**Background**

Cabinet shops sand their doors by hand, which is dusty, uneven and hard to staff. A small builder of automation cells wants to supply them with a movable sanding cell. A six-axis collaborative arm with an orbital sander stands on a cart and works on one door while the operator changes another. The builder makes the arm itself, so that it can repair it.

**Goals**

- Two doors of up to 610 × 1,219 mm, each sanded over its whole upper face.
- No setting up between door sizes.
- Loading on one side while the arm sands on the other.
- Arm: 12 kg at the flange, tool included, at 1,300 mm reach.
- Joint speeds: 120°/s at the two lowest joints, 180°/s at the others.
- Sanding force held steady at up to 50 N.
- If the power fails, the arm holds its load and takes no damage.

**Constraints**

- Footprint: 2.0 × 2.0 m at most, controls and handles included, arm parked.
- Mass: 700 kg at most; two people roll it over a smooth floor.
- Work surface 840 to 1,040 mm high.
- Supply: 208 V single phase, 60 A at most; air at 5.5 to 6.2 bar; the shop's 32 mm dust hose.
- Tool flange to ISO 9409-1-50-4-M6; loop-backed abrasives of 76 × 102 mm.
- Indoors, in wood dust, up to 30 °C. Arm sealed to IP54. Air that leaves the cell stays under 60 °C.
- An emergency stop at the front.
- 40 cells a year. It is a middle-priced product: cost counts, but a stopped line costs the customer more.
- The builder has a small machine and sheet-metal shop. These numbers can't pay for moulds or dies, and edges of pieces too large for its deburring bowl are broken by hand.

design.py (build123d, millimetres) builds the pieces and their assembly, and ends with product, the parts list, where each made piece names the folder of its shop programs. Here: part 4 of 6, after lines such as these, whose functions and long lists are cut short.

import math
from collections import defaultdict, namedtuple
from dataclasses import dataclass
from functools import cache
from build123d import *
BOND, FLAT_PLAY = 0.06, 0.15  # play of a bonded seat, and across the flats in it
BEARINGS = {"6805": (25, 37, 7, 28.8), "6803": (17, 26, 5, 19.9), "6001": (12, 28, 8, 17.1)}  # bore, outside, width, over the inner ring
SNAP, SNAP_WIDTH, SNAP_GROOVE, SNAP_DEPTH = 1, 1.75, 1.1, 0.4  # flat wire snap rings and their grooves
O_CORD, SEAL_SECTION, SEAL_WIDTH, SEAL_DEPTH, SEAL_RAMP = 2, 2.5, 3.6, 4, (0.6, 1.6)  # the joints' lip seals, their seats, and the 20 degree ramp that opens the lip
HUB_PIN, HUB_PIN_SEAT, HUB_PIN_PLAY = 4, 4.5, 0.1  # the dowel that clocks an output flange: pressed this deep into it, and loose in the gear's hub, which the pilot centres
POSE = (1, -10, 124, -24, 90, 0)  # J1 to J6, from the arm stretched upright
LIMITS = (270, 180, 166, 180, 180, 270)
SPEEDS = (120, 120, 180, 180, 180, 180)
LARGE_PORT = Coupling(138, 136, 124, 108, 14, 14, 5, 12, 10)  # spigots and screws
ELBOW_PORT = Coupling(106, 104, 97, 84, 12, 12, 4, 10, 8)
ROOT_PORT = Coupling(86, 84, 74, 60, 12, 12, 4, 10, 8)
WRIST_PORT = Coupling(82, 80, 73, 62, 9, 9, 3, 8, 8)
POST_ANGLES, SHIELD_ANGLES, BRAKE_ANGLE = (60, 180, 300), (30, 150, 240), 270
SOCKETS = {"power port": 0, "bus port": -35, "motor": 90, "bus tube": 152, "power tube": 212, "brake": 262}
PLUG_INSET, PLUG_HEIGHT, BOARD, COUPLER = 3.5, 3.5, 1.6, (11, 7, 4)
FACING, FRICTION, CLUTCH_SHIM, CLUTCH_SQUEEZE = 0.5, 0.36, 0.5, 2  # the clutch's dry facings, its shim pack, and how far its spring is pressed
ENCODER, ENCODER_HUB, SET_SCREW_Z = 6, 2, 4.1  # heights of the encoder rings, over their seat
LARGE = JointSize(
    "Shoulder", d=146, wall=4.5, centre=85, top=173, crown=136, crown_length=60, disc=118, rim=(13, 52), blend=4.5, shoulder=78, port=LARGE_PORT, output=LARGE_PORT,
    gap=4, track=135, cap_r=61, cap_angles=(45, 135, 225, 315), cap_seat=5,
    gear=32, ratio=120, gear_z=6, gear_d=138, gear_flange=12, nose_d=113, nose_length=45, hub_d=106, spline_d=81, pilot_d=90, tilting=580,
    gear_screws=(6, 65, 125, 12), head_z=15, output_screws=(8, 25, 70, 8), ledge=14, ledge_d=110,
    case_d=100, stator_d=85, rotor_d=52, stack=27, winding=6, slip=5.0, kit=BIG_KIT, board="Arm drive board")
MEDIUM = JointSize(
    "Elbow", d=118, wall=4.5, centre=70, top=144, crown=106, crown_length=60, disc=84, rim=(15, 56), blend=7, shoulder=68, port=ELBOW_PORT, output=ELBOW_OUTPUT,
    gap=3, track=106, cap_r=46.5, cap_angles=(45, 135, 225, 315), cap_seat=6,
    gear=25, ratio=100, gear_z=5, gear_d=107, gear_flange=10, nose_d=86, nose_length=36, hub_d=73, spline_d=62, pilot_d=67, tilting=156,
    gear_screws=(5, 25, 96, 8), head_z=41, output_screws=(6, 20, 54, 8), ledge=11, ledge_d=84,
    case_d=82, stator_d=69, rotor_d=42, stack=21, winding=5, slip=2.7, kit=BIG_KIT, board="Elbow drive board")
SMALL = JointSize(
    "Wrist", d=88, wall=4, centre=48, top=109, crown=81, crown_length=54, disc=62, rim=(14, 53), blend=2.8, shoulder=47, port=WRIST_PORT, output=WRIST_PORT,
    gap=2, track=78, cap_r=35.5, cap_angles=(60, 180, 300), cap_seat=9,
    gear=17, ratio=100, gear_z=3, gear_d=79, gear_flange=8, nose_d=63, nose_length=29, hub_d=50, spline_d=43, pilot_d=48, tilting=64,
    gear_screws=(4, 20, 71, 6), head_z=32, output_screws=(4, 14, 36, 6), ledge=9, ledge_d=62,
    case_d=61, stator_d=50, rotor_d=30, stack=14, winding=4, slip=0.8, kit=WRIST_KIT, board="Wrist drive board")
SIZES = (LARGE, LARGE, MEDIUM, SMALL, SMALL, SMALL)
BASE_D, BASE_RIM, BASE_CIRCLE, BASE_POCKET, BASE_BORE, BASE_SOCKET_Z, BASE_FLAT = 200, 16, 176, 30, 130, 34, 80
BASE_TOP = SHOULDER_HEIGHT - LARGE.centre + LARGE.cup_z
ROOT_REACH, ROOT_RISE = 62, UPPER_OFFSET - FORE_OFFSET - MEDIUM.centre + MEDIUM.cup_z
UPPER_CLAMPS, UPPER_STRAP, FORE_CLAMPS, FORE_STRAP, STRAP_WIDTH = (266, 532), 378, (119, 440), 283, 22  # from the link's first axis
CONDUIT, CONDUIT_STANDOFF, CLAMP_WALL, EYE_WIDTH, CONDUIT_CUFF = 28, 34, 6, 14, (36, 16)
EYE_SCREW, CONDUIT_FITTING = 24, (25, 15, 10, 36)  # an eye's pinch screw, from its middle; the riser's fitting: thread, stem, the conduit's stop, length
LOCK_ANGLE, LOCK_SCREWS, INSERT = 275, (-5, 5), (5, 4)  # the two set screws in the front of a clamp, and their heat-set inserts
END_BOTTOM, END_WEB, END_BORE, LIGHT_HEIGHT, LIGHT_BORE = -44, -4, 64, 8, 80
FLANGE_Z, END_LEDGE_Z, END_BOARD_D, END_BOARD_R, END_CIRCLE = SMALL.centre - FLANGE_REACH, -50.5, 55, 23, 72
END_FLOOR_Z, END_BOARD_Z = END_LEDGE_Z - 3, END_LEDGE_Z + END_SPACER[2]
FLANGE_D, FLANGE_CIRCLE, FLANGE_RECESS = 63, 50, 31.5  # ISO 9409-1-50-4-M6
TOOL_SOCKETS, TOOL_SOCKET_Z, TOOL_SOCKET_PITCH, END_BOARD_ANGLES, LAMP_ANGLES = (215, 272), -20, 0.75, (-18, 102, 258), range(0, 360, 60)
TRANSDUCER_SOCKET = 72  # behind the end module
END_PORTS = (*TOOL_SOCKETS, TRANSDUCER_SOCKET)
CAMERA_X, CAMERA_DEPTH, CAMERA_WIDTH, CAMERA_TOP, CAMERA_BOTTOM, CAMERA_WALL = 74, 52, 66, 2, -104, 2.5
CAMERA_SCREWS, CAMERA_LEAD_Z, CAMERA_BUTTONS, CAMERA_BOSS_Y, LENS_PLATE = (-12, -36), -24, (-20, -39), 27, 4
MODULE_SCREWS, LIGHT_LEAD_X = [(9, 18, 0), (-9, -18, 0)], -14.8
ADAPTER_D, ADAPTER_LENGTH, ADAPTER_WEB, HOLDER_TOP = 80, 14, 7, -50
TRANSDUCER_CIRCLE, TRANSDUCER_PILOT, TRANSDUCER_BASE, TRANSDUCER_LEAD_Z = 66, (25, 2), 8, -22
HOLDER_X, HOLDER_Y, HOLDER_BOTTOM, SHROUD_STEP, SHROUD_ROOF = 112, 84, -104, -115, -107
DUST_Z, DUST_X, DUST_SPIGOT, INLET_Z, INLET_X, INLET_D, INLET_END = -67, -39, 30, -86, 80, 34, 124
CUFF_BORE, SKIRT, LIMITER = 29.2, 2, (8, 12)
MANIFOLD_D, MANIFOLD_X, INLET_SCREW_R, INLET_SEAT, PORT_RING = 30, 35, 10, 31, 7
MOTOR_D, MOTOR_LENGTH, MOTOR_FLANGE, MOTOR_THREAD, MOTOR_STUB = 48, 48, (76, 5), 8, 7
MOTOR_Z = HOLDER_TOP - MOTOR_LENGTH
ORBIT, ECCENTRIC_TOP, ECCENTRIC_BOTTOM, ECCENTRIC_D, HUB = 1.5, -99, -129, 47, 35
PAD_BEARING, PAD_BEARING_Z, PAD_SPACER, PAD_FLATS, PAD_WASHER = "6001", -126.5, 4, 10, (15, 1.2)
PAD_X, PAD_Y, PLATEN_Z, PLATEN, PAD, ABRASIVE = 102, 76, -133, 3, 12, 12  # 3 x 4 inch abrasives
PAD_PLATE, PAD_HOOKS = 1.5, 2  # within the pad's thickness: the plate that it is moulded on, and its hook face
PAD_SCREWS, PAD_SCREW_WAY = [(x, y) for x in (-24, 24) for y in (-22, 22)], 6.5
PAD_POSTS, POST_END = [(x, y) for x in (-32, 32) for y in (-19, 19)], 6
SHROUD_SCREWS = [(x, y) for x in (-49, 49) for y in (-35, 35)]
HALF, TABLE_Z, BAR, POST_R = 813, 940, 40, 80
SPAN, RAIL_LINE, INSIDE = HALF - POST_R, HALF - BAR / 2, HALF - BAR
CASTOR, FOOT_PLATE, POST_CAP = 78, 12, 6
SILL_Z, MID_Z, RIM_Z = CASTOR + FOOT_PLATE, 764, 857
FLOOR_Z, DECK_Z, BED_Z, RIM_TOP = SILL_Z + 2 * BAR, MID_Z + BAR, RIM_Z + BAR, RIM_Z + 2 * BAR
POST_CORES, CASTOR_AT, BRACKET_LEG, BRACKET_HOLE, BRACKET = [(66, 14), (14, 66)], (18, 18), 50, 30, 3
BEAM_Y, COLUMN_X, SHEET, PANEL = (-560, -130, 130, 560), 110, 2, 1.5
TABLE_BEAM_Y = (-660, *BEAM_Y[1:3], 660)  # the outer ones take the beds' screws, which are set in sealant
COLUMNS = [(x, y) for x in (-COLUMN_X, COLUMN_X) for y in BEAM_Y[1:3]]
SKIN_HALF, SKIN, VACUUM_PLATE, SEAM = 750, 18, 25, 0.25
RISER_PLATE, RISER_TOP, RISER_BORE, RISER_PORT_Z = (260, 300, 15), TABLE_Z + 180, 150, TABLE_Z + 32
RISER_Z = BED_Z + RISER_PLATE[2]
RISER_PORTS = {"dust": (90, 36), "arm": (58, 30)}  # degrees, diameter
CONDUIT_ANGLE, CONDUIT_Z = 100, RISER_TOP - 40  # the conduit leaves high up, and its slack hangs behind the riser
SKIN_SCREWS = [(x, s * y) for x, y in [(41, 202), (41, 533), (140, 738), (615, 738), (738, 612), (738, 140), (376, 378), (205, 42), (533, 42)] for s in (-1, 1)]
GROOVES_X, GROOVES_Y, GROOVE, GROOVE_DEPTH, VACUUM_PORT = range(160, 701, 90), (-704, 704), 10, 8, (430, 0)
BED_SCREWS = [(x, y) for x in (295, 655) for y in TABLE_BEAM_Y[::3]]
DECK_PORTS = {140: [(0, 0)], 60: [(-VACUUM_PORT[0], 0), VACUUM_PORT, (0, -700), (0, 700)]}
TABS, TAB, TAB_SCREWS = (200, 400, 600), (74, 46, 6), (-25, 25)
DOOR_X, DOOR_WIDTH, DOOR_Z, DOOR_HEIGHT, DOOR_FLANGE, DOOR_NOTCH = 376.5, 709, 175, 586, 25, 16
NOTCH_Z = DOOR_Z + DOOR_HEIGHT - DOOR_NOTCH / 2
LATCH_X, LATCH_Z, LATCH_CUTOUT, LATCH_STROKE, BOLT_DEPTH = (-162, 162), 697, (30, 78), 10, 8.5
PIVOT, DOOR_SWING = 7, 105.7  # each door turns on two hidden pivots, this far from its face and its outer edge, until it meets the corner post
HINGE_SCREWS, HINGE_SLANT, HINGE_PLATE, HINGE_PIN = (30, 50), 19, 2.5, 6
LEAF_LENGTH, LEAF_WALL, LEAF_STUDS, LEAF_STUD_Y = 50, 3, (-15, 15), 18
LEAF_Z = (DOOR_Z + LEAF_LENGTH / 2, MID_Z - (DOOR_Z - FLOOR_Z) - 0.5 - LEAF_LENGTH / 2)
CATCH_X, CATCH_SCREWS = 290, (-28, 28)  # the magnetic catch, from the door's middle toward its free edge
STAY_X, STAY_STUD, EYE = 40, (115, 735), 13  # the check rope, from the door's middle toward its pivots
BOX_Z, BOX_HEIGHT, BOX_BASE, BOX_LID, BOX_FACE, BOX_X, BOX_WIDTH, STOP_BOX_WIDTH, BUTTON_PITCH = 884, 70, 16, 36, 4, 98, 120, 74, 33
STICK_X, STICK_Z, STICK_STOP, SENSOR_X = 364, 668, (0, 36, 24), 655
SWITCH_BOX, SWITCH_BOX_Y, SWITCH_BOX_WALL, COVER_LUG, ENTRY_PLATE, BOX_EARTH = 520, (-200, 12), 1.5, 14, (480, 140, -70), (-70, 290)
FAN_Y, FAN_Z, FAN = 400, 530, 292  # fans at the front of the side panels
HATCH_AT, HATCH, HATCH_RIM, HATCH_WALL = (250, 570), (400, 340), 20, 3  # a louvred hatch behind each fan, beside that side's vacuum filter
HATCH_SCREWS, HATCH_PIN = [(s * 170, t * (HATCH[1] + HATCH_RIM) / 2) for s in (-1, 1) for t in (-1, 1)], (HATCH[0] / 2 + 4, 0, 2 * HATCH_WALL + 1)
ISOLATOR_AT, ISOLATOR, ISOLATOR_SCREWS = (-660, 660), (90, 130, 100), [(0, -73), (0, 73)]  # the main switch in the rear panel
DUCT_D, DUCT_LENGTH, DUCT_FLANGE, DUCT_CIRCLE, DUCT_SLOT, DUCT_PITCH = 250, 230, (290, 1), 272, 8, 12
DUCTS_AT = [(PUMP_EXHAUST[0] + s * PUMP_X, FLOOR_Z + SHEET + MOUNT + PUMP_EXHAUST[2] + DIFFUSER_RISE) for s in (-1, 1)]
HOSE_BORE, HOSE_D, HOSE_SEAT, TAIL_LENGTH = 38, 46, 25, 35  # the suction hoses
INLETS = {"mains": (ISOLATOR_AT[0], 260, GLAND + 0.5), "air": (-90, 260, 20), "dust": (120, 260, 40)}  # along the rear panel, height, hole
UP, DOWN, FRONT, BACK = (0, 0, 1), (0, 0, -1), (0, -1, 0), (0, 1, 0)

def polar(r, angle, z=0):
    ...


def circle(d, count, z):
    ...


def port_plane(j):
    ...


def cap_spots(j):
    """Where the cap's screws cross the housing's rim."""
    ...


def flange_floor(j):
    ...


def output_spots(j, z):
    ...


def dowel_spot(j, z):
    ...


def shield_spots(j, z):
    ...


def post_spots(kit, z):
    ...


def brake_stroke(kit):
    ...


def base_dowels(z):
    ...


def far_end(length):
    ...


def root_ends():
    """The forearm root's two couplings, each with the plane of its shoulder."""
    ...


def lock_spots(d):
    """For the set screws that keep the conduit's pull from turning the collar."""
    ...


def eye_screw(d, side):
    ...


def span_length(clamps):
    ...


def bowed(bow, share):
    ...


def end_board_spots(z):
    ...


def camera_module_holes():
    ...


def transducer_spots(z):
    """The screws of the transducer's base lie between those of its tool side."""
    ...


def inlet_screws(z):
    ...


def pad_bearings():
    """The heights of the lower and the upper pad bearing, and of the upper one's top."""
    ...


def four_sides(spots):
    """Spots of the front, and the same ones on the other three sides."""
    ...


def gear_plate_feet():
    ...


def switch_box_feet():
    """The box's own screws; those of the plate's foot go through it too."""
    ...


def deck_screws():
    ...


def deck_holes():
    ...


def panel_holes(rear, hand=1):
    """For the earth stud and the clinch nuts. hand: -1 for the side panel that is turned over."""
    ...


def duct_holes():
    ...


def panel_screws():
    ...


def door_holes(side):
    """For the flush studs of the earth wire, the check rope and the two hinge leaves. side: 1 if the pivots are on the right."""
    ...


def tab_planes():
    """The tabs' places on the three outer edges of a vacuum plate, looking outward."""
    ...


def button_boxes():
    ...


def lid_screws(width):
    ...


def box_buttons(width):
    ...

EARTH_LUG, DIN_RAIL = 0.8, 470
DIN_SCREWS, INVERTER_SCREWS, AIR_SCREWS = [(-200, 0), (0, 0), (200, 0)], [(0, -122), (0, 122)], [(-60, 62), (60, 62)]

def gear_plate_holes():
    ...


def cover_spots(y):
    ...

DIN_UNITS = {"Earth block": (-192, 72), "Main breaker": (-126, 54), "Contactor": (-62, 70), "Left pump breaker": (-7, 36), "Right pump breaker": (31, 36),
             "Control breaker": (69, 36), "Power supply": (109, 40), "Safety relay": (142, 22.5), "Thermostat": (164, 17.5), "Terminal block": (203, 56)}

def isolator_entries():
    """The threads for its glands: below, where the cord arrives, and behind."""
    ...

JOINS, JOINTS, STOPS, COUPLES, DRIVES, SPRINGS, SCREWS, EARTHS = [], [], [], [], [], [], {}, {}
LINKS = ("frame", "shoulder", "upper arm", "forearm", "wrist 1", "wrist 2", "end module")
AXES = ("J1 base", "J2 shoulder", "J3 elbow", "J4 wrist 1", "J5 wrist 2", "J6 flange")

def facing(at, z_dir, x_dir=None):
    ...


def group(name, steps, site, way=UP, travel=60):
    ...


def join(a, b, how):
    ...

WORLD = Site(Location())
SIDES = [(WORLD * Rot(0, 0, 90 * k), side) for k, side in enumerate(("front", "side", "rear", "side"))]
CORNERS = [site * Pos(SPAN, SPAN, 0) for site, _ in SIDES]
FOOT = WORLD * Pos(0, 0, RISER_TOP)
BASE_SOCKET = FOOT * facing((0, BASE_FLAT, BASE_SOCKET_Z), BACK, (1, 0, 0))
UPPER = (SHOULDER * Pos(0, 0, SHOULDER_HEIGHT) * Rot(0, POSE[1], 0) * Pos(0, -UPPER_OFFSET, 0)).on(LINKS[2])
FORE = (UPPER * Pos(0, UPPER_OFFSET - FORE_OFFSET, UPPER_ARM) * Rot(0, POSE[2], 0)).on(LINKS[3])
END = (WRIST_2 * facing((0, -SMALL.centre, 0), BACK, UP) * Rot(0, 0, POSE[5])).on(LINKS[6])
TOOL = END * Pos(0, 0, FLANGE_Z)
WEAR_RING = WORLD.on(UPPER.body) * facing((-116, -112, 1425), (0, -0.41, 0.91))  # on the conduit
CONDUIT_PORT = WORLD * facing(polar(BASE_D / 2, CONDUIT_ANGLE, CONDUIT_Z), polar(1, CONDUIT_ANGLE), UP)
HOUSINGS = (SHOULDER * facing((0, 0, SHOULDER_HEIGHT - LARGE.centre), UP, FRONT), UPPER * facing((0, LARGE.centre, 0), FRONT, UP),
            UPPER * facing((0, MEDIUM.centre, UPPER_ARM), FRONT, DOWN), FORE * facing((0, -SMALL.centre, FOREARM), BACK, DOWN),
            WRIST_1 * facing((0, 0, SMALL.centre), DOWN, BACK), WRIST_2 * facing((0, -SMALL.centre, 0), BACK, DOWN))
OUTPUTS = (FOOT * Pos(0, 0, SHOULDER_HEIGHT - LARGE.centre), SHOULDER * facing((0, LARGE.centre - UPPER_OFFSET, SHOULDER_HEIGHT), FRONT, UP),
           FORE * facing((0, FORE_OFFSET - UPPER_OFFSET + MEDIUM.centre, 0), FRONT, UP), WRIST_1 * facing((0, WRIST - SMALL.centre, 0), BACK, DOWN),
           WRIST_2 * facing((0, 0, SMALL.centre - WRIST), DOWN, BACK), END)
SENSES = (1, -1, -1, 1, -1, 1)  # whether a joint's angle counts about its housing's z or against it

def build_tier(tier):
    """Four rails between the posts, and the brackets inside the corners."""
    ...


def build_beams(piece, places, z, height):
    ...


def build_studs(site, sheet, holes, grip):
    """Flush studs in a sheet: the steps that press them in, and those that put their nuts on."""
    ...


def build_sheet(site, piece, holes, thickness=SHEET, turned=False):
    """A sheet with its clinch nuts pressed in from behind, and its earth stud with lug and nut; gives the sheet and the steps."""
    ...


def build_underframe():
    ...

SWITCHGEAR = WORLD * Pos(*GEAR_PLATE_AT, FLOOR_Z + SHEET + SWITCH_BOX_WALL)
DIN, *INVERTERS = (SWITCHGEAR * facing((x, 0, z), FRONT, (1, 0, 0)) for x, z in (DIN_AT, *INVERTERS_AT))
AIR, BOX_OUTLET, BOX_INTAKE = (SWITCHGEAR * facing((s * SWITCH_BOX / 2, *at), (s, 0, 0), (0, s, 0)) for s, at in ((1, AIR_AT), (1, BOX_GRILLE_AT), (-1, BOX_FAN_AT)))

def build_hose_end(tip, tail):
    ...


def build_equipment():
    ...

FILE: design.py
def build_switch_box():
    """All mains gear but the main switch is in this box, whose cover comes off only with a key."""
    site = SWITCHGEAR
    box, (_, plate) = site.place("Switch box"), build_sheet(site, "Switchgear plate", gear_plate_holes())
    steps = [site.put(box, UP, 800), *group("switchgear plate", plate, site, FRONT, 220), site.screws("Button", 4, 8, [(x, y, SHEET) for x, y in gear_plate_feet()]),
             site.screws("Button", 4, 6, [(x, y, 0) for x, y in switch_box_feet()])]
    for at, piece, spots, seat in ((DIN, "Mounting rail", DIN_SCREWS, 1), *[(at, "Inverter", INVERTER_SCREWS, SHEET) for at in INVERTERS], (AIR, "Air unit", AIR_SCREWS, SHEET)):
        steps += [at.put(at.place(piece), UP, 60 if at is AIR else 220), at.screws("Button", 4, 6, [(x, y, seat) for x, y in spots])]
    return steps + [
        DIN.put([join(DIN.place("Pump breaker" if "pump" in name else name, (x, 0, 0)), "Mounting rail-1", "snap") for name, (x, _) in DIN_UNITS.items()], UP, 220),
        BOX_INTAKE.put(join(BOX_INTAKE.place("Box fan"), box, "snap"), UP, 70), BOX_OUTLET.put(join(BOX_OUTLET.place("Box outlet filter"), box, "snap")),
        site.put(site.place("Cable entry plate"), UP, 20), site.put(site.place("Switch box cover"), FRONT),
        site.screws("Button", 5, 10, cover_spots(SWITCH_BOX_Y[0] - SWITCH_BOX_WALL), FRONT)]


def build_table():
    _, deck = build_sheet(WORLD * Pos(0, 0, DECK_Z), "Deck", deck_holes())
    deck.append(WORLD.put([WORLD.place(f"Deck grommet {d}", (x, y, DECK_Z + SHEET)) for d, spots in DECK_PORTS.items() for x, y in spots]))
    steps = [*build_tier("mid"), *group("deck", deck, WORLD, UP, 200),
             WORLD.screws("Button", 8, 60, [(x, y, DECK_Z + SHEET) for x, y in four_sides([(0, -RAIL_LINE)])]), WORLD.screws("Button", 5, 10, [(x, y, DECK_Z + SHEET) for x, y in deck_screws()]),
             WORLD.put([WORLD.place("Column spacer", (x, y, DECK_Z + SHEET)) for x, y in COLUMNS]), *build_tier("rim"), *build_beams("Table beam", TABLE_BEAM_Y, RIM_Z, BAR)]
    for corner in CORNERS:
        steps += [corner.put(corner.place("Post cap", (0, 0, RIM_TOP - POST_CAP))), corner.screws("Sunk", 6, 16, [(x, y, RIM_TOP) for x, y in POST_CORES])]
    port = WORLD * facing(polar(BASE_D / 2 - 1.5, RISER_PORTS["arm"][0], RISER_PORT_Z), polar(1, RISER_PORTS["arm"][0]))
    steps += group("riser", [WORLD.put(WORLD.place("Riser plate", (0, 0, BED_Z))), WORLD.put(WORLD.place("Riser", (0, 0, RISER_Z))),
                             WORLD.screws("Cap", 10, 35, circle(BASE_CIRCLE, 6, BED_Z), DOWN), port.put(join(port.place("Riser sleeve"), "Riser-1", "press"))], WORLD)
    steps.append(WORLD.screws("Cap", 8, 130, [(x, y, RISER_Z) for x, y in COLUMNS]))
    for name, turn in (("right", 0), ("left", 180)):
        bed = WORLD * Rot(0, 0, turn) * Pos(0, 0, BED_Z)
        plate = bed.place("Vacuum plate")
        tail = join(bed.place("Hose tail", (*VACUUM_PORT, 0)), plate, "glue")
        aside = [bed.put(plate), bed.put(tail, DOWN), *build_hose_end(bed * facing((*VACUUM_PORT, -TAIL_LENGTH), DOWN, (1, 0, 0)), tail)]
        for tab in (bed * plane.location for plane in tab_planes()):
            aside += [tab.put(tab.place("Edge tab")), tab.screws("Wood", 4, 30, [(x, 0, TAB[2]) for x in TAB_SCREWS])]
        steps += [*group(f"{name} station", aside, bed, UP, 300), bed.screws("Sunk", 6, 35, [(x, y, VACUUM_PLATE) for x, y in BED_SCREWS]),
                  bed.put(bed.place("Station gasket")), bed.put(bed.place("Table skin", (0, 0, VACUUM_PLATE)), UP, 300),
                  bed.screws("Wood", 4, 35, [(x, y, VACUUM_PLATE + SKIN) for x, y in SKIN_SCREWS])]
    return [*steps, CONDUIT_PORT.put(CONDUIT_PORT.place("Conduit fitting"))]


STICK = (WORLD * facing((STICK_X, -HALF, STICK_Z), FRONT, (1, 0, 0))).on("right door")
SENSORS = [SIDES[k][0] * Pos(x, -RAIL_LINE, RIM_TOP + lift) for k, x, lift in ((0, SENSOR_X, 0), (2, SENSOR_X, 2), (2, -SENSOR_X, 2))]


def build_controls():
    steps = []
    for x, width in button_boxes():
        kind = "Stop" if width == STOP_BOX_WIDTH else "Button"
        box = WORLD * facing((x, -HALF, BOX_Z), FRONT, (1, 0, 0))
        face = box * Pos(0, 0, BOX_BASE + BOX_LID)
        lid = [box.put(box.place(f"{kind} box lid", (0, 0, BOX_BASE)))]
        for switch in (face * Pos(u, 0, 0) for u in box_buttons(width)):
            lid += [box.put([switch.place(f"{kind} switch"), switch.place("Stop mushroom" if kind == "Stop" else "Green button")]), box.put(switch.place("Switch nut"), DOWN)]
        steps.append(box.put(join(box.place("Rail sleeve", (0, RIM_Z + BAR / 2 - BOX_Z, 0)), "Front rim rail-1", "press")))
        steps += [box.put(box.place(f"{kind} box base")), box.screws("Button", 5, 10, [(s * (width / 2 - 14), RIM_Z + BAR / 2 - BOX_Z, 3) for s in (-1, 1)]),
                  *group(f"box lid at {x}", lid, box), face.screws("Tapping", 2.9, 38, [(u, v, -8) for u, v in lid_screws(width)])]
    steps.append(WORLD.put([site.place("Sensor guard", (0, 0, -2)) for site in SENSORS[1:]]))
    for site in SENSORS:
        steps += [site.put(site.place("Door sensor")), site.screws("Cap", 3, 25, [(x, 0, 18) for x in (-15, 15)])]
    return steps


WALLS = [site * facing((0, -HALF, 0), FRONT, (1, 0, 0)) for site, _ in SIDES]
MAIN_SWITCH = WALLS[2] * Pos(-ISOLATOR_AT[0], ISOLATOR_AT[1], PANEL)
DOORS = {"left door": -1, "right door": 1}


def hang_panel(wall, panel, aside):
    return [*group(panel.lower(), aside, wall, UP, DUCT_LENGTH + 20), wall.screws("Button", 5, 10, [(x, z, PANEL) for x, z in panel_screws()])]

def build_side_panel(name, wall, hand):
    """The fan at the front, and the hatch through which the vacuum filter is read and emptied."""
    panel, aside = build_sheet(wall, "Side panel", panel_holes(False, hand), PANEL, turned=hand < 0)
    site = wall * facing((hand * HATCH_AT[0], HATCH_AT[1], PANEL), UP, (hand, 0, 0))
    frame, hatch = site.place("Hatch frame"), site.on(name).place("Hatch")
    JOINTS.append({"name": name, "type": "hinge", "on": "frame", "moves": name, "at": site.point(HATCH_PIN), "axis": site.way(BACK), "range": [0, 90], "holds_by": [frame, hatch]})
    STOPS.extend({"joint": name, "at": end, "between": [hatch, frame]} for end in (0, 90))
    return hang_panel(wall, panel, [*aside, wall.put(join(wall.place("Filter fan", (-hand * FAN_Y, FAN_Z, PANEL)), panel, "snap"), UP, 150),
                                    site.put([frame, hatch]), site.screws("Button", 4, 8, [(x, y, HATCH_WALL) for x, y in HATCH_SCREWS])])


def build_rear_panel():
    wall, switch = WALLS[2], MAIN_SWITCH
    panel, aside = build_sheet(wall, "Rear panel", panel_holes(True), PANEL)
    studs, nuts = build_studs(wall, panel, duct_holes(), PANEL + DUCT_FLANGE[1])
    mains, air, dust = (wall * Pos(-x, z, PANEL) for x, z, _ in INLETS.values())
    glands = [mains, *[switch * facing(hole.at, -Vector(hole.way)) for hole in isolator_entries()]]
    return hang_panel(wall, panel, [
        *aside, *studs, wall.put([wall.place("Exhaust duct", (-x, z, 0)) for x, z in DUCTS_AT], DOWN), *nuts, wall.put([air.place("Air grommet"), dust.place("Hose grommet")]),
        wall.put([switch.place("Main switch"), switch.place("Main switch handle")], UP, 120), switch.screws("Button", 4, 8, [(x, y, 3) for x, y in ISOLATOR_SCREWS]),
        *[gland.put(gland.place("Mains gland")) for gland in glands], wall.put((mains * facing((0, 0, -PANEL), DOWN)).place("Gland nut"), DOWN)])


def build_door(name, side):
    """It swings aside on upright pivots, and leaves the floor before the cabinet free."""
    site, (earth, stay, *hinge_holes) = (WORLD * Pos(side * DOOR_X, -HALF, 0)).on(name), door_holes(side)
    (door, aside), frame, pivot = build_sheet(site, "Door" if side > 0 else "Left door", [earth]), site.on("frame"), (side * (DOOR_WIDTH / 2 - PIVOT), PIVOT)
    (stay_stud, stay_nut), (studs, nuts) = build_studs(site, door, [stay], SHEET + EARTH_LUG), build_studs(site, door, hinge_holes, SHEET + LEAF_WALL)
    aside += [*studs, *stay_stud, site.put((site * facing(stay.at, BACK, (-1, 0, 0))).place("Stay lug", (0, 0, SHEET)), BACK), *stay_nut,
              site.put(join((site * facing((0, 0, NOTCH_Z), FRONT)).place("Door grommet"), door, "snap"))]
    latches = {f"{name} latch {k + 1}": (u, 0, LATCH_Z) for k, u in enumerate(LATCH_X)}
    for latch, at in latches.items():
        case, slide = join(site.place("Latch", at), door, "snap"), site.on(latch).place("Latch slide", at)
        aside.append(site.put([case, slide], BACK))
        JOINTS.append({"name": latch, "type": "slide", "on": name, "moves": latch, "at": site.point(at), "axis": DOWN, "range": [0, LATCH_STROKE], "holds_by": [case, slide]})
        STOPS.extend({"joint": latch, "at": end, "between": [slide, case]} for end in (0, LATCH_STROKE))
    sill = frame * Pos(-side * CATCH_X, BAR / 2, FLOOR_Z)
    catch, eye = sill.place("Door catch"), (frame * facing((side * STAY_X, BAR / 2, MID_Z), DOWN, BACK)).place("Stay eye")
    steps = [sill.put(catch), sill.screws("Button", 5, 10, [(x, 0, HINGE_PLATE) for x in CATCH_SCREWS]), frame.put(eye, DOWN, 20),
             {"group": name, "steps": aside}, {"put": ["@" + name], "path": [[0, 0, -4.8], [0, -60, 0]]}]
    for rail, way, z in zip((FLOOR_Z, MID_Z), (UP, DOWN), LEAF_Z):
        plate = frame * facing((*pivot, rail), way, polar(-side, -side * HINGE_SLANT))
        hinge = [plate.place("Hinge"), (site * facing((*pivot, z), (0, 0, side), (side, 0, 0))).place("Hinge leaf")]
        steps += [{"put": hinge, "path": [[-30 * side, 0, 0], [0, 3, 0], [0, 0, 10 * way[2]], [0, 110, 0], [250 * side, 0, 0]]}, plate.screws("Button", 5, 10, [(x, 0, HINGE_PLATE) for x in HINGE_SCREWS])]
    JOINTS.append({"name": name, "type": "hinge", "on": "frame", "moves": name, "at": site.point((*pivot, DOOR_Z + 10)), "axis": [0, 0, side], "range": [0, DOOR_SWING],
                   "after": dict.fromkeys(latches, LATCH_STROKE)})
    STOPS.extend([{"joint": name, "at": 0, "between": [door, catch]}, {"joint": name, "at": DOOR_SWING, "between": [door, "Corner post-4" if side > 0 else "Corner post-3"]}])
    return steps + nuts


def build_panels():
    """The doors are hung while the sides are still open."""
    steps = [step for name, side in DOORS.items() for step in build_door(name, side)]
    steps += [*build_rear_panel(), *build_side_panel("right hatch", WALLS[1], 1), *build_side_panel("left hatch", WALLS[3], -1)]
    stop = STICK * Pos(*STICK_STOP)
    stick = [STICK.place("Hand controller"), stop.place("Hand stop collar"), stop.place("Hand stop mushroom")]
    magnet = join(join(STICK.place("Magnet"), stick[0], "glue"), "Door-1", "magnet")
    return steps + group("hand controller", [STICK.put(stick), STICK.put(magnet, DOWN)], STICK)


def build_brake(k):
    """Solenoid and pin on the end shield; on the shaft the shims, a disc, the spring, the star between two faced discs, and the snap ring that loads them."""
    j, site, axis = SIZES[k], HOUSINGS[k], AXES[k]
    kit, spin, brake = j.kit.name, site.on(f"{axis} rotor"), site * Pos(*polar(j.kit.pin_r, BRAKE_ANGLE, j.shield_top))
    solenoid, pin = brake.place(f"{kit} brake solenoid"), brake.on(f"{axis} brake").place(f"{kit} brake pin")
    shim, spring_z, star_top = spin.place(f"{kit} clutch shim", (0, 0, j.clutch_z)), j.clutch_z + CLUTCH_SHIM + j.kit.disc, j.star_z + j.kit.star
    seat, under, over = (spin.place(f"{kit} clutch disc", (0, 0, z)) for z in (spring_z - j.kit.disc, spring_z + j.kit.spring, star_top + FACING))
    lower, upper = (join(spin.place(f"{kit} clutch facing", (0, 0, z)), disc, "glue") for z, disc in ((j.star_z - FACING, under), (star_top, over)))
    spring, star = spin.place(f"{j.name} clutch spring", (0, 0, spring_z)), site.on(f"{axis} clutch").place(f"{kit} brake star", (0, 0, j.star_z))
    JOINTS.extend([
        {"name": f"{axis} brake", "type": "slide", "on": site.body, "moves": f"{axis} brake", "at": brake.point(), "axis": site.way(), "range": [0, brake_stroke(j.kit)],
         "holds_by": [solenoid, pin]},
        {"name": f"{axis} clutch", "type": "hinge", "on": spin.body, "moves": f"{axis} clutch", "at": site.point((0, 0, j.star_z)), "axis": site.way(), "holds_by": [lower, star]}])
    STOPS.extend({"joint": f"{axis} brake", "at": end, "between": [pin, solenoid]} for end in (0, brake_stroke(j.kit)))
    return [site.put([solenoid, pin]), *[site.put(copy) for copy in (shim, seat, spring)], *group(f"{axis} lower disc", [site.put(under), site.put(lower)], site), site.put(star),
            *group(f"{axis} upper disc", [site.put(over), site.put(upper, DOWN)], site), spin.opened(f"{kit} clutch snap ring", (0, 0, j.encoder_z - SNAP))]


def build_joint(k):
    """One joint, from its output flange to its board, as a group."""
    j, site, out, axis = SIZES[k], HOUSINGS[k], OUTPUTS[k], AXES[k]
    size, kit, spin, last = j.name, j.kit.name, site.on(f"{axis} rotor"), k == len(SIZES) - 1
    JOINTS.extend([
        {"name": axis, "type": "hinge", "on": LINKS[k], "moves": LINKS[k + 1], "at": site.point((0, 0, j.gear_z)), "axis": site.way((0, 0, SENSES[k])),
         "range": [-LIMITS[k] - POSE[k], LIMITS[k] - POSE[k]]},
        {"name": spin.body, "type": "hinge", "on": site.body, "moves": spin.body, "at": site.point((0, 0, j.front_z)),
         "axis": site.way((0, 0, SENSES[k] * (1 if site.body == LINKS[k] else -1)))}])
    shaft, case, shield = spin.place(f"{size} motor shaft"), site.place(f"{size} motor case"), site.place(f"{size} end shield")
    stator, rotor = join(site.place(f"{size} stator"), case, "glue"), join(spin.place(f"{size} rotor"), shaft, "glue")
    front, rear = ([join(spin.place(f"{kit} bearing inner ring", (0, 0, z)), shaft, "press"), site.place(f"{kit} bearing outer ring", (0, 0, z))] for z in (j.front_z, j.rear_z))
    cam, cup, hub = join(spin.place(f"{size} wave generator"), shaft, "glue"), out.place(f"{size} flexspline"), out.place(f"{size} output bearing inner ring")
    bush = site * facing(polar(j.case_d / 2, j.kit.lead_angle, j.lead_z), polar(1, j.kit.lead_angle))
    encoder = site.on(out.body) * Pos(0, 0, j.encoder_z)
    set_screw = encoder * facing(((j.kit.tube - BOND) / 2 + 4, 0, SET_SCREW_Z), (1, 0, 0))
    module = [
        site.put(case), site.put(stator), bush.put(join(bush.place(f"{kit} lead bush"), case, "glue"), UP, 10), site.put(site.place(f"{kit} wave spring", (0, 0, j.spring_z))),
        *group(f"{axis} shaft", [site.put(shaft), site.put(join(spin.place(f"{kit} tube bush", (0, 0, j.shaft_top)), shaft, "press")), site.put(rotor), site.put(front, DOWN)], site, UP, 100),
        *group(f"{axis} shield", [site.put(shield), site.put(rear, DOWN), site.opened(f"{kit} shield snap ring", (0, 0, j.rear_z - SNAP))], site),
        site.screws("Cap", j.kit.post, 10, shield_spots(j, j.shield_top)), spin.opened(f"{kit} shaft snap ring", (0, 0, j.rear_top)), *build_brake(k),
        site.put(join(spin.place(f"{kit} motor encoder ring", (0, 0, j.encoder_z)), shaft, "glue")),
        site.put([(site * Rot(0, 0, a)).place(f"{kit} standoff", (j.kit.post_r, 0, j.shield_top)) for a in POST_ANGLES]),
        site.put([site.place(f"{size} circular spline"), site.place(f"{size} output bearing outer ring"), hub, cup, cam, spin.place(f"{size} lip seal", (0, 0, j.cam_z))], DOWN),
        out.put(join(out.place(f"{size} cable tube"), hub, "glue"), DOWN, j.top), site.put(encoder.place(f"{kit} output encoder ring")), set_screw.put(set_screw.place("Set screw M2x4"), UP, 15)]
    housing = site.place(f"{size} housing")
    flange = out.place("End housing" if last else f"{size} output flange")
    dowel = join(out.place("Dowel 4x10", dowel_spot(j, j.gear_z - HUB_PIN_SEAT)), flange, "press")  # on the bench, so that no press force passes the output bearing
    output = [out.put(flange), out.put(dowel, UP, 15), out.put(out.place(f"{size} seal ring"), UP if last else DOWN)]
    steps = [
        site.put(housing), (site * port_plane(j).location).key_pin(j.port, housing), *group(f"{axis} module", module, site, DOWN, j.top),
        site.screws("Cap", *j.gear_screws[:2], circle(*j.gear_screws[2:], j.head_z), DOWN), site.put(join(site.place(f"{size} joint seal"), housing, "press"), DOWN),
        *group(f"{axis} output", output, out, DOWN), out.screws("Cap", *j.output_screws[:2], output_spots(j, END_WEB if last else flange_floor(j)), DOWN),
        site.put(site.place(j.board, (0, 0, j.board_z))), site.screws("Cap", j.kit.post, 6, post_spots(j.kit, j.board_z + BOARD))]
    COUPLES.append({"follows": spin.body, "drive": axis, "ratio": -j.ratio, "between": [cam, cup], "unit": True})
    DRIVES.append({"joint": axis, "by": [stator, rotor], "rated": RATINGS[j].rated, "peak": RATINGS[j].peak, "speed": SPEEDS[k], "brake": True})
    return {"group": axis, "steps": steps}


def coupler_site(k):
    """The camera lead's coupler lies over a joint's board, its x along the radius."""
    j = SIZES[k]
    return HOUSINGS[k] * Rot(0, 0, CROSSINGS["camera port"]) * Pos(plug_r(j.kit, "camera port") - COUPLER[0] / 2, 0, j.board_z + BOARD + PLUG_HEIGHT + 0.7)


def build_cap(k):
    """The caps go on when the arm stands and its leads are plugged in."""
    j, site = SIZES[k], HOUSINGS[k]
    cap = site.place(f"{j.name} cap")
    trim = join(site.place(f"{j.name} trim ring"), cap, "glue")
    return [site.put(coupler_site(k).place("Camera lead plug"), UP, 20),
            *group(f"{AXES[k]} cover", [site.put(cap), site.put(trim, DOWN), site.put(join(site.place(f"{j.name} cap gasket"), trim, "glue"), DOWN)], site),
            *[site.screws("Cap", 3, length, [(x, y, j.top - j.cap_seat) for x, y, _ in cap_spots(j) if (x > 0) == near], UP, length + 40) for length, near in ((25, True), (50, False))]]


def clamp_site(link, along):
    """A conduit clamp's frame: its eye looks along +x."""
    return link * Pos(0, 0, along) * (Rot(0, 0, -20) if link is UPPER else Rot()) * Rot(0, 180, 0)


def span_site(link, clamps):
    """On the conduit, where it leaves a link's first eye; z runs to the second."""
    d = ELBOW_PORT.d if link is UPPER else WRIST_PORT.d
    return clamp_site(link, clamps[0]) * Pos(d / 2 + CONDUIT_STANDOFF, 0, -STRAP_WIDTH / 2) * Rot(0, 180, 0)


def build_link(link, name, start, clamps, strap, c, band, d):
    """A link's tube on the spigot before it, with the clamps that slide over its free end."""
    site = link * facing((0, 0, start), UP, FRONT if link is UPPER else BACK)
    tube = site.place(f"{name} tube")
    steps = [site.put(tube), *site.coupling(c, band)]
    sleeve, eyes = span_site(link, clamps).opened(f"{name} conduit sleeve"), []
    for along in clamps:
        clamp, ear = clamp_site(link, along), d / 2 + CLAMP_WALL + 5
        collar, out = join(join(clamp.place(f"{name} conduit clamp"), tube, "clamp"), *sleeve["put"], "clamp"), polar(1, LOCK_ANGLE)
        locks = [clamp * facing(at, out) for at in lock_spots(d)]
        inserts = [clamp.put(collar), clamp.put([join(lock.place("Heat-set insert"), collar, "press") for lock in locks], out, 10)]
        steps += [*group(f"{name} clamp at {along}", inserts, link, UP, 450), clamp.screws("Cap", 4, 20, [(-7, ear, 0)], (-1, 0, 0)),
                  clamp.put((clamp * facing((7, ear, 0), (1, 0, 0), UP)).place("Lock nut"), (1, 0, 0), 10), clamp.put([lock.place("Set screw M4x6") for lock in locks], out, 15)]
        eyes += [clamp.screws("Cap", 4, 20, [eye_screw(d, -1)], FRONT), clamp.put((clamp * facing(eye_screw(d, 1), BACK, UP)).place("Lock nut"), BACK, 10)]
    steps += [sleeve, *eyes]
    return steps + [{"put": [join(strap_site(link, strap).place(f"{name} strap"), tube, "tie")], "in_place": "wound"}]  # closed by hook and loop, not knotted


def strap_site(link, along):
    return link * Pos(0, 0, along) * Rot(0, 0, 42 if link is UPPER else 10)


def build_arm():
    def fit(k, way, travel=40):
        return [build_joint(k), HOUSINGS[k].put("@" + AXES[k], way, travel)]

    def on_output(k):
        return (OUTPUTS[k] * Pos(0, 0, SIZES[k].cup_z)).coupling(SIZES[k].output, f"{SIZES[k].name} joint band")

    def on_port(k, band):
        return (HOUSINGS[k] * port_plane(SIZES[k]).location).coupling(SIZES[k].port, band)

    root, off_port = OUTPUTS[2] * far_end(MEDIUM.cup_z).location, (-1, 0, 0)
    bend = [root.put(root.place("Forearm root")), *[(root * shoulder.location).key_pin(c, "Forearm root-1") for c, shoulder in root_ends()]]
    return [
        FOOT.put([join(FOOT.place("Dowel 6x12", at), "Riser-1", "press") for at in base_dowels(-6)]), FOOT.put(FOOT.place("Base")),
        FOOT.screws("Cap", 10, 35, circle(BASE_CIRCLE, 4, BASE_RIM)), (FOOT * Pos(0, 0, BASE_TOP)).key_pin(LARGE_PORT, "Base-1"), BASE_SOCKET.put(BASE_SOCKET.place("Base socket")),
        *fit(0, UP), *on_output(0), *fit(1, UP), *on_output(1),
        *build_link(UPPER, "Upper arm", LARGE.shoulder, UPPER_CLAMPS, UPPER_STRAP, LARGE_PORT, "Shoulder tube band", ELBOW_PORT.d),
        *fit(2, off_port), *on_port(2, "Elbow tube band"),
        *group("forearm", [*bend, *build_link(FORE, "Forearm", ROOT_REACH, FORE_CLAMPS, FORE_STRAP, ROOT_PORT, "Root tube band", WRIST_PORT.d)], root),
        *on_output(2), *fit(3, off_port), *on_port(3, "Wrist tube band"), *fit(4, off_port), *on_output(3), *fit(5, off_port), *on_output(4),
        BASE_SOCKET.put(BASE_SOCKET.place("Arm plug")), WEAR_RING.opened("Conduit cuff")]


LENS = END * Pos(CAMERA_X, 0, CAMERA_BOTTOM)


def build_end_module():
    flange, shell, plate = END.place("Tool flange"), END.place("Camera shell"), LENS.place("Lens plate")
    steps = [END.put((END * facing(polar(SMALL.d / 2, a, TOOL_SOCKET_Z), polar(1, a))).place("Tool socket"), polar(1, a)) for a in END_PORTS]
    steps += [END.put((END * facing(polar(SMALL.d / 2, a, TOOL_SOCKET_Z), polar(1, a))).place("Tool plug"), polar(1, a)) for a in (TOOL_SOCKETS[0], TRANSDUCER_SOCKET)]
    dowel = join(TOOL.place("Dowel 6x12", (-FLANGE_CIRCLE / 2, 0, -6)), flange, "press")  # on the bench, so that no press force passes the wrist's bearings
    spacers = [END.place("End board spacer", at) for at in end_board_spots(END_LEDGE_Z)]
    pad = join(END.place("Thermal pad", (0, 0, END_FLOOR_Z)), flange, "glue")
    steps += group("tool flange", [END.put(flange), END.put(dowel, DOWN), END.put(pad), END.put(spacers), END.put(END.place("End board", (0, 0, END_BOARD_Z))),
                                   END.screws("Cap", 2.5, 8, end_board_spots(END_BOARD_Z + BOARD)), END.put(join(END.place("Light ring"), flange, "glue"))], END, DOWN)
    steps += [END.screws("Sunk", 3, 20, circle(END_CIRCLE, 6, END_BOTTOM - LIGHT_HEIGHT - 5), DOWN, 50), END.put(shell, (1, 0, 0)),
              END.screws("Cap", 4, 14, [(CAMERA_X - CAMERA_DEPTH / 2 + CAMERA_WALL - 0.5, 0, z) for z in CAMERA_SCREWS], (1, 0, 0), 70),
              END.put([join((END * facing((CAMERA_X + CAMERA_DEPTH / 2 - 0.5, 0, z), (1, 0, 0))).place("Camera plug"), shell, "press") for z in CAMERA_SCREWS], (1, 0, 0))]
    for way in (FRONT, BACK):
        steps.append(END.put([join((END * facing((CAMERA_X, way[1] * CAMERA_WIDTH / 2, z), way)).place("Camera button"), shell, "snap") for z in CAMERA_BUTTONS], way))
    return steps + [*group("camera", [LENS.put(plate), LENS.put(LENS.place("Camera module")), LENS.screws("Cap", 3, 10, [(*h.at[:2], -LENS_PLATE) for h in camera_module_holes()], DOWN),
                                      LENS.put(join(LENS.place("Camera light"), plate, "glue"), DOWN)], LENS, DOWN),
                    LENS.screws("Tapping", 2.9, 13, [(0, y, -LENS_PLATE) for y in (-CAMERA_BOSS_Y, CAMERA_BOSS_Y)], DOWN)]


AIR_WAY = TOOL * facing((0, 0, INLET_Z), (1, 0, 0), FRONT)
ELBOW_FITTING = TOOL * facing((INLET_X, -INLET_D / 2, INLET_Z), FRONT, (1, 0, 0))
CUFF = TOOL * facing((-HOLDER_X / 2 - 6, 0, DUST_Z), (-1, 0, 0))


def build_sander_head(spin, pad):
    """The motor with its eccentric and the pad's bearings, and the holder over it."""
    (lower, upper, _), width = pad_bearings(), BEARINGS[PAD_BEARING][2]
    motor, holder, spindle = [TOOL.place("Air motor"), spin.place("Air motor rotor")], TOOL.place("Sander holder"), pad.place("Pad spindle")
    first, second = ([spin.place("Pad bearing outer ring", (ORBIT, 0, z)), join(pad.place("Pad bearing inner ring", (0, 0, z)), spindle, "press")] for z in (lower, upper))
    bearings = [TOOL.put(spindle), TOOL.put(first), TOOL.put(pad.place("Pad bearing spacer", (0, 0, lower + width))), TOOL.put(second)]
    eccentric = [TOOL.put(spin.place("Eccentric")), *group("pad spindle", bearings, TOOL, DOWN), spin.opened("Pad snap ring", (ORBIT, 0, lower - SNAP))]
    seats = circle(TRANSDUCER_CIRCLE, 4, HOLDER_TOP - MOTOR_FLANGE[1] - LIMITER[1])
    head = [TOOL.put(motor), *group("eccentric head", eccentric, TOOL, DOWN),
            *group("holder", [TOOL.put(holder), TOOL.put([join(TOOL.place("Compression limiter", at), holder, "press") for at in seats], DOWN)], TOOL, DOWN, 90)]
    DRIVES.append({"joint": spin.body, "by": motor, "rated": 0.3, "peak": 0.6, "speed": 60000})
    return [*group("sander head", head, TOOL, DOWN), TOOL.screws("Cap", 5, 25, seats, DOWN, 70)]


def build_sander():
    """It comes apart by screws alone: under the abrasive lie those of the pad, under the pad those of the platen, then the shroud's and the motor's."""
    spin, pad, inlet = TOOL.on("sander spindle"), (TOOL * Pos(ORBIT, 0, 0)).on("sander pad"), AIR_WAY * Pos(0, 0, HOLDER_X / 2)
    platen, shroud, low, high = pad.place("Platen", (0, 0, PLATEN_Z)), TOOL.place("Dust shroud"), PLATEN_Z + PLATEN + POST_END, SHROUD_ROOF - POST_END
    posts = [TOOL.place("Pad post", (x, y, low)) for x, y in PAD_POSTS]
    ends = [site.place("Pad post end", (x, y, z)) for x, y in PAD_POSTS for site, z in ((TOOL, high), (pad, low - POST_END))]
    SPRINGS.extend({"copy": post, "from": [TOOL.body, TOOL.point((x, y, high))], "to": [pad.body, pad.point((x, y, low))]} for post, (x, y) in zip(posts, PAD_POSTS))
    backing = [pad.place(layer, (0, 0, PLATEN_Z - under)) for layer, under in (("Backing plate", PAD_PLATE), ("Backing pad", PAD - PAD_HOOKS), ("Hook face", PAD))]
    nuts, washer = [join(pad.place("Pad nut", (x, y, PLATEN_Z + PLATEN)), platen, "press") for x, y in PAD_SCREWS], (0, 0, PLATEN_Z - PAD_WASHER[1])
    JOINTS.extend([{"name": spin.body, "type": "hinge", "on": TOOL.body, "moves": spin.body, "at": TOOL.point((0, 0, MOTOR_Z)), "axis": TOOL.way()},
                   {"name": pad.body, "type": "hinge", "on": spin.body, "moves": pad.body, "at": pad.point((0, 0, PAD_BEARING_Z)), "axis": TOOL.way()}])
    COUPLES.append({"follows": pad.body, "drive": spin.body, "ratio": -1, "between": [platen, posts[0]]})  # no gears: four rubber posts let the pad orbit, but not turn
    return [
        TOOL.put(TOOL.place("Tool adapter"), DOWN), TOOL.screws("Cap", 6, 14, circle(FLANGE_CIRCLE, 4, -ADAPTER_WEB), DOWN, 30), TOOL.put(TOOL.place("Force transducer"), DOWN),
        TOOL.screws("Cap", 5, 16, transducer_spots(-ADAPTER_LENGTH - TRANSDUCER_BASE), DOWN, 60), *build_sander_head(spin, pad),
        AIR_WAY.put(AIR_WAY.place("Port O-ring", (0, 0, MANIFOLD_X - 0.4 * O_CORD))), inlet.put(inlet.place("Air inlet")), inlet.screws("Cap", 5, 60, inlet_screws(INLET_SEAT), UP, 110),
        *group("shroud", [TOOL.put(shroud), TOOL.put(join(TOOL.place("Dust skirt"), shroud, "glue"), DOWN), TOOL.put(posts + ends, DOWN),
                          TOOL.screws("Sunk", 3, 8, [(x, y, HOLDER_BOTTOM) for x, y in PAD_POSTS])], TOOL, DOWN),
        TOOL.screws("Tapping", 3.5, 25, [(x, y, SHROUD_STEP) for x, y in SHROUD_SCREWS], DOWN),
        *group("platen", [pad.put(platen), pad.put(nuts, UP, 10)], pad, DOWN), pad.put(pad.place("Pad washer", washer), DOWN), pad.screws("Button", 5, 12, [washer], DOWN),
        pad.screws("Sunk", 3, 8, [(x, y, PLATEN_Z) for x, y in PAD_POSTS], DOWN),
        pad.put(backing, DOWN), pad.screws("Button", 3, 8, [(x, y, PLATEN_Z - PAD_PLATE) for x, y in PAD_SCREWS], DOWN, 25),
        pad.put(pad.place("Abrasive", (0, 0, PLATEN_Z - PAD - ABRASIVE)), DOWN),  # its loops cling to the pad's hooks, and it is peeled off by hand
        CUFF.put(join(CUFF.place("Hose cuff"), "Sander holder-1", "press")), ELBOW_FITTING.put(ELBOW_FITTING.place("Air elbow"))]


# Torques at the joint are the motor's, times the ratio, at 80% efficiency; the peaks are the gears' repeated limits. Masses are typical of such units.
# At full speed the windings induce 40, 41 and 38 V of the 48.
Rating = namedtuple("Rating", "rated peak motor motor_grams gear_grams")
RATINGS = {LARGE: Rating(288, 459, "48 V 750 W, 0.16 N m/A, 3.0 N m at 19 A, peak 4.8 N m at 30 A", 700, 3200),
           MEDIUM: Rating(128, 204, "48 V 500 W, 0.13 N m/A, 1.6 N m at 12.5 A, peak 2.6 N m at 20 A", 390, 1500),
           SMALL: Rating(40, 70, "48 V 155 W, 0.12 N m/A, 0.5 N m at 4.2 A, peak 0.88 N m at 7.3 A", 135, 680)}


def build_order():
    steps = [*build_underframe(), *build_equipment(), *build_table(), *build_arm(), *build_end_module()]
    return [*steps, *[step for k in range(len(SIZES)) for step in build_cap(k)], *build_sander(), *build_controls(), *build_panels()]


# ================================================================ cables and hoses
# The four leads that run through the arm: diameter in the big and the small joints, colour, socket and side of it, place round the cable tube, and across the port.
Lead = namedtuple("Lead", "big small finish socket side angle across")
LEADS = {"plus": Lead(3.3, 2.1, "red rubber", "power", 1, 302, 2), "minus": Lead(3.3, 2.1, "black rubber", "power", -1, 122, -2),
         "bus": Lead(2.5, 2, "#6b3fa0 rubber", "bus", 0, 190, -5), "camera": Lead(2.5, 2.5, "grey rubber", "camera", 0, 32, 5)}
CROSSINGS = {**SOCKETS, "camera port": 36, "camera tube": 36}  # the camera's lead passes over each board, and can be parted there
CRIMPS = {"power": (7, 0), "bus": (0,), "camera": (0,)}  # the power wires run straight through their lugs and plugs
PAIR, WIDE_PAIR, TRIPLE = [(0, -0.5, 0), (0, 0.5, 0)], [(0, -2.5, 0), (0, 2.5, 0)], [(0.3, -0.5, -0.28), (0.3, 0.5, -0.28), (-0.5, 0, 0.56)]
BEND, OUT, IN = 3.1, (1, 0, 0), (-1, 0, 0)  # BEND: radius, in diameters


def cable(d, finish, *through):
    """A cable through marks with directions. A bare point lies on the frame, and takes its direction from its neighbours."""
    spots = [Vector(mark[1] if isinstance(mark, list) else mark) for mark in through]
    heading = lambda k: (spots[k + 1] - spots[k]).normalized() + (spots[k] - spots[k - 1]).normalized()
    return {"d": d, "finish": finish, "through": [mark if isinstance(mark, list) else WORLD.via(mark, heading(k)) for k, mark in enumerate(through)]}


def wires(lay, site, d, finish, *marks):
    """Single wires side by side along one way; lay: their shifts in the site's frame, in diameters."""
    return [cable(d, finish, *[[body, list(Vector(at) + Vector(site.way(shift)) * d), way] for body, at, way in marks]) for shift in lay]


def backward(marks):
    return [[body, at, [-v for v in way]] for body, at, way in reversed(marks)]


def lead_d(j, name):
    return LEADS[name].small if j is SMALL else LEADS[name].big


def plug_r(kit, socket):
    edge = kit.board / 2 - PLUG_INSET
    return {"power port": kit.power_plugs[0], "power tube": kit.power_plugs[1], "camera tube": edge - COUPLER[0]}.get(socket, edge)


def plug(k, socket, way, aside=0, depth=0):
    """The end of a plug on a joint's board, or a depth inside it; way: 1 if its lead runs outward, -1 if inward."""
    j = SIZES[k]
    return (HOUSINGS[k] * Rot(0, 0, CROSSINGS[socket])).via((plug_r(j.kit, socket) - way * depth, aside, j.board_z + BOARD + PLUG_HEIGHT), (way, 0, 0))


def down_tube(k, name):
    """From a joint's board through its cable tube to the output."""
    j, site, d, lead = SIZES[k], HOUSINGS[k], lead_d(SIZES[k], name), LEADS[name]
    lane, angle = Vector(polar(j.kit.tube / 2 - j.kit.tube_wall - min(0.7 * d, 2), lead.angle)), CROSSINGS[f"{lead.socket} tube"]
    high, straight = lane + (0, 0, j.board_z + BOARD + PLUG_HEIGHT), plug_r(j.kit, f"{lead.socket} tube") > (BEND + 1) * d
    return [*[plug(k, f"{lead.socket} tube", -1, j.kit.pole_pitches[1] / 2 * lead.side, depth) for depth in CRIMPS[lead.socket]],
            *[site.via(high + polar(BEND * d, angle), polar(-1, angle))] * straight, site.via(high - (0, 0, BEND * d), DOWN),
            site.on(OUTPUTS[k].body).via(lane + (0, 0, END_WEB if OUTPUTS[k] is END else flange_floor(j)), DOWN)]


def out_of_port(k, name):
    """From a joint's board down beside its motor, and over the ledge into the port."""
    j, site, d, lead = SIZES[k], HOUSINGS[k], lead_d(SIZES[k], name), LEADS[name]
    r, socket = (j.case_d + j.d) / 4 - j.wall / 2 + 1.3, f"{lead.socket} port"
    turn, low, aside = r - plug_r(j.kit, socket), max(j.centre, j.ledge_z + j.ledge + d / 2 + 1.2), j.kit.pole_pitches[0] / 2 * lead.side
    return [*[plug(k, socket, 1, aside, depth) for depth in CRIMPS[lead.socket]],
            (site * Rot(0, 0, CROSSINGS[socket])).via((r, aside, j.board_z + BOARD + PLUG_HEIGHT - turn), DOWN),
            site.via((r, lead.across, low + BEND * d), DOWN), site.via((r + BEND * d, 0.8 * lead.across, low), (1, 0, -0.2 * (low > j.centre)))]


END_SOCKETS = {"power": 150, "bus": 205, "tool": 300, "camera": 50}  # degrees round the end board
END_SOCKET_R = 17


def end_plug(name, way, aside=0):
    return (END * Rot(0, 0, END_SOCKETS[name])).via((END_SOCKET_R, aside, END_BOARD_Z + BOARD + 4), way)


def arm_runs(name):
    """A lead's way from the base to the end module, in seven runs from board to board."""
    across, root = LEADS[name].across, OUTPUTS[2] * far_end(MEDIUM.cup_z).location
    base = [BASE_SOCKET.via((across, 0, z), DOWN) for z in (-10, -45)]
    bend = [root.via((ROOT_REACH, across, ROOT_RISE), OUT)]
    return [base + backward(down_tube(0, name)), out_of_port(0, name) + backward(down_tube(1, name)), out_of_port(1, name) + backward(out_of_port(2, name)),
            down_tube(2, name) + bend + backward(out_of_port(3, name)), down_tube(3, name) + backward(out_of_port(4, name)),
            down_tube(4, name) + backward(out_of_port(5, name)), down_tube(5, name)]


def joint_leads(k):
    """The motor's three phases and the brake's pair, each round the board's edge to its plug."""
    j, site, leads = SIZES[k], HOUSINGS[k], []
    for d, lay, finish, angle, start, free, z, socket in (
            (j.kit.wire, TRIPLE, "orange rubber", j.kit.lead_angle, j.stator_d / 2 - 2.5, j.case_d / 2 - 0.5, j.lead_z, "motor"),
            (0.9, PAIR, "blue rubber", BRAKE_ANGLE, j.kit.pin_r + j.kit.solenoid / 2, j.kit.board / 2, j.shield_top + 4, "brake")):
        bend = (BEND + 0.8) * d
        r, top = free + bend, j.board_z + BOARD + PLUG_HEIGHT - bend
        leads += wires(lay, site * Rot(0, 0, angle), d, finish,
                       site.via(polar(start, angle, z), polar(1, angle)), site.via(polar(free, angle, z), polar(1, angle)), site.via(polar(r, angle, z + bend), UP),
                       site.via(polar(r, SOCKETS[socket], top), UP), site.via(polar(free, SOCKETS[socket], top + bend), polar(-1, SOCKETS[socket])), plug(k, socket, -1))
    return leads

def arm_cables():
    cables = [lead for k in range(len(SIZES)) for lead in joint_leads(k)]
    for name in ("plus", "minus", "bus"):
        runs = arm_runs(name)
        runs[-1].append(end_plug(LEADS[name].socket, DOWN, LEADS[name].side))
        cables += [cable(lead_d(j, name), LEADS[name].finish, *run) for j, run in zip((*SIZES, SMALL), runs)]
    runs = arm_runs("camera")
    into_shell = lambda y, up=0: [END.via((x, y, CAMERA_LEAD_Z + up), OUT) for x in (END_BORE / 2 - 4, CAMERA_X - 16)]
    runs[-1] += [*into_shell(-1.5), LENS.via((0, -1.5, 50), DOWN)]
    cables += [cable(LEADS["camera"].small, LEADS["camera"].finish, *run) for run in runs]
    cables += wires(PAIR, LENS, 0.9, "grey rubber", LENS.via((LIGHT_LEAD_X, 0, 22), DOWN), LENS.via((LIGHT_LEAD_X, 0, -2), DOWN))
    cables.append(cable(1.6, "red rubber", end_plug("camera", UP, 2.5), *into_shell(1, 2.2), LENS.via((0, 3, 50), DOWN)))  # the camera's 5 V
    cables.append(cable(1.6, "grey rubber", end_plug("camera", UP), *into_shell(2), END.via((CAMERA_X, CAMERA_WIDTH / 2 - 10, CAMERA_BUTTONS[0]), BACK)))
    for z in CAMERA_BUTTONS:
        cables += wires(WIDE_PAIR, END * Rot(0, 0, 90), 1.2, "grey rubber", *[END.via((CAMERA_X, s * (CAMERA_WIDTH / 2 - 10), z), BACK) for s in (-1, 1)])
    cables += wires(WIDE_PAIR, END * Rot(0, 0, 90), 1.2, "grey rubber", *[END.via((CAMERA_X, CAMERA_WIDTH / 2 - 6, z + up), DOWN) for z, up in zip(CAMERA_BUTTONS, (-3.9, 3.9))])
    return cables + [cable(1.6, "grey rubber", end_plug("tool", UP), END.via(polar(END_BORE / 2 - 1, a, TOOL_SOCKET_Z), polar(1, a))) for a in END_PORTS]


def riser_port(name):
    """Up inside the riser, and out through one of its ports."""
    angle = RISER_PORTS[name][0]
    return [WORLD.via(polar(-30, angle, RISER_PORT_Z - 105), UP), WORLD.via(polar(RISER_BORE / 2, angle, RISER_PORT_Z), polar(1, angle)),
            WORLD.via(polar(BASE_D / 2, angle, RISER_PORT_Z), polar(1, angle))]


def into_conduit(shift):
    """Up inside the riser, beside the dust hose, and out through the conduit's fitting."""
    return [*[WORLD.via((-44, -2 * shift, z), UP) for z in (DECK_Z, CONDUIT_Z - 70)], *[CONDUIT_PORT.via((shift, 0, z), UP) for z in (-30, CONDUIT_FITTING[2])]]


def conduit_span(link, clamps, bow):
    """Through both eyes of a link and the sleeve between them."""
    site, length = span_site(link, clamps), span_length(clamps)
    inside = [site.via((-bowed(bow, k / 6), 0, k / 6 * length), (-bow * math.pi * math.sin(k * math.pi / 3), 0, length)) for k in range(7)]
    return [site.via((0, 0, -EYE_WIDTH), UP), *inside, site.via((0, 0, length + EYE_WIDTH), UP)]


def inlet(name, outside=20):
    x, z, _ = INLETS[name]
    return [WORLD.via((x, HALF + y, z), FRONT) for y in (outside, -30)]
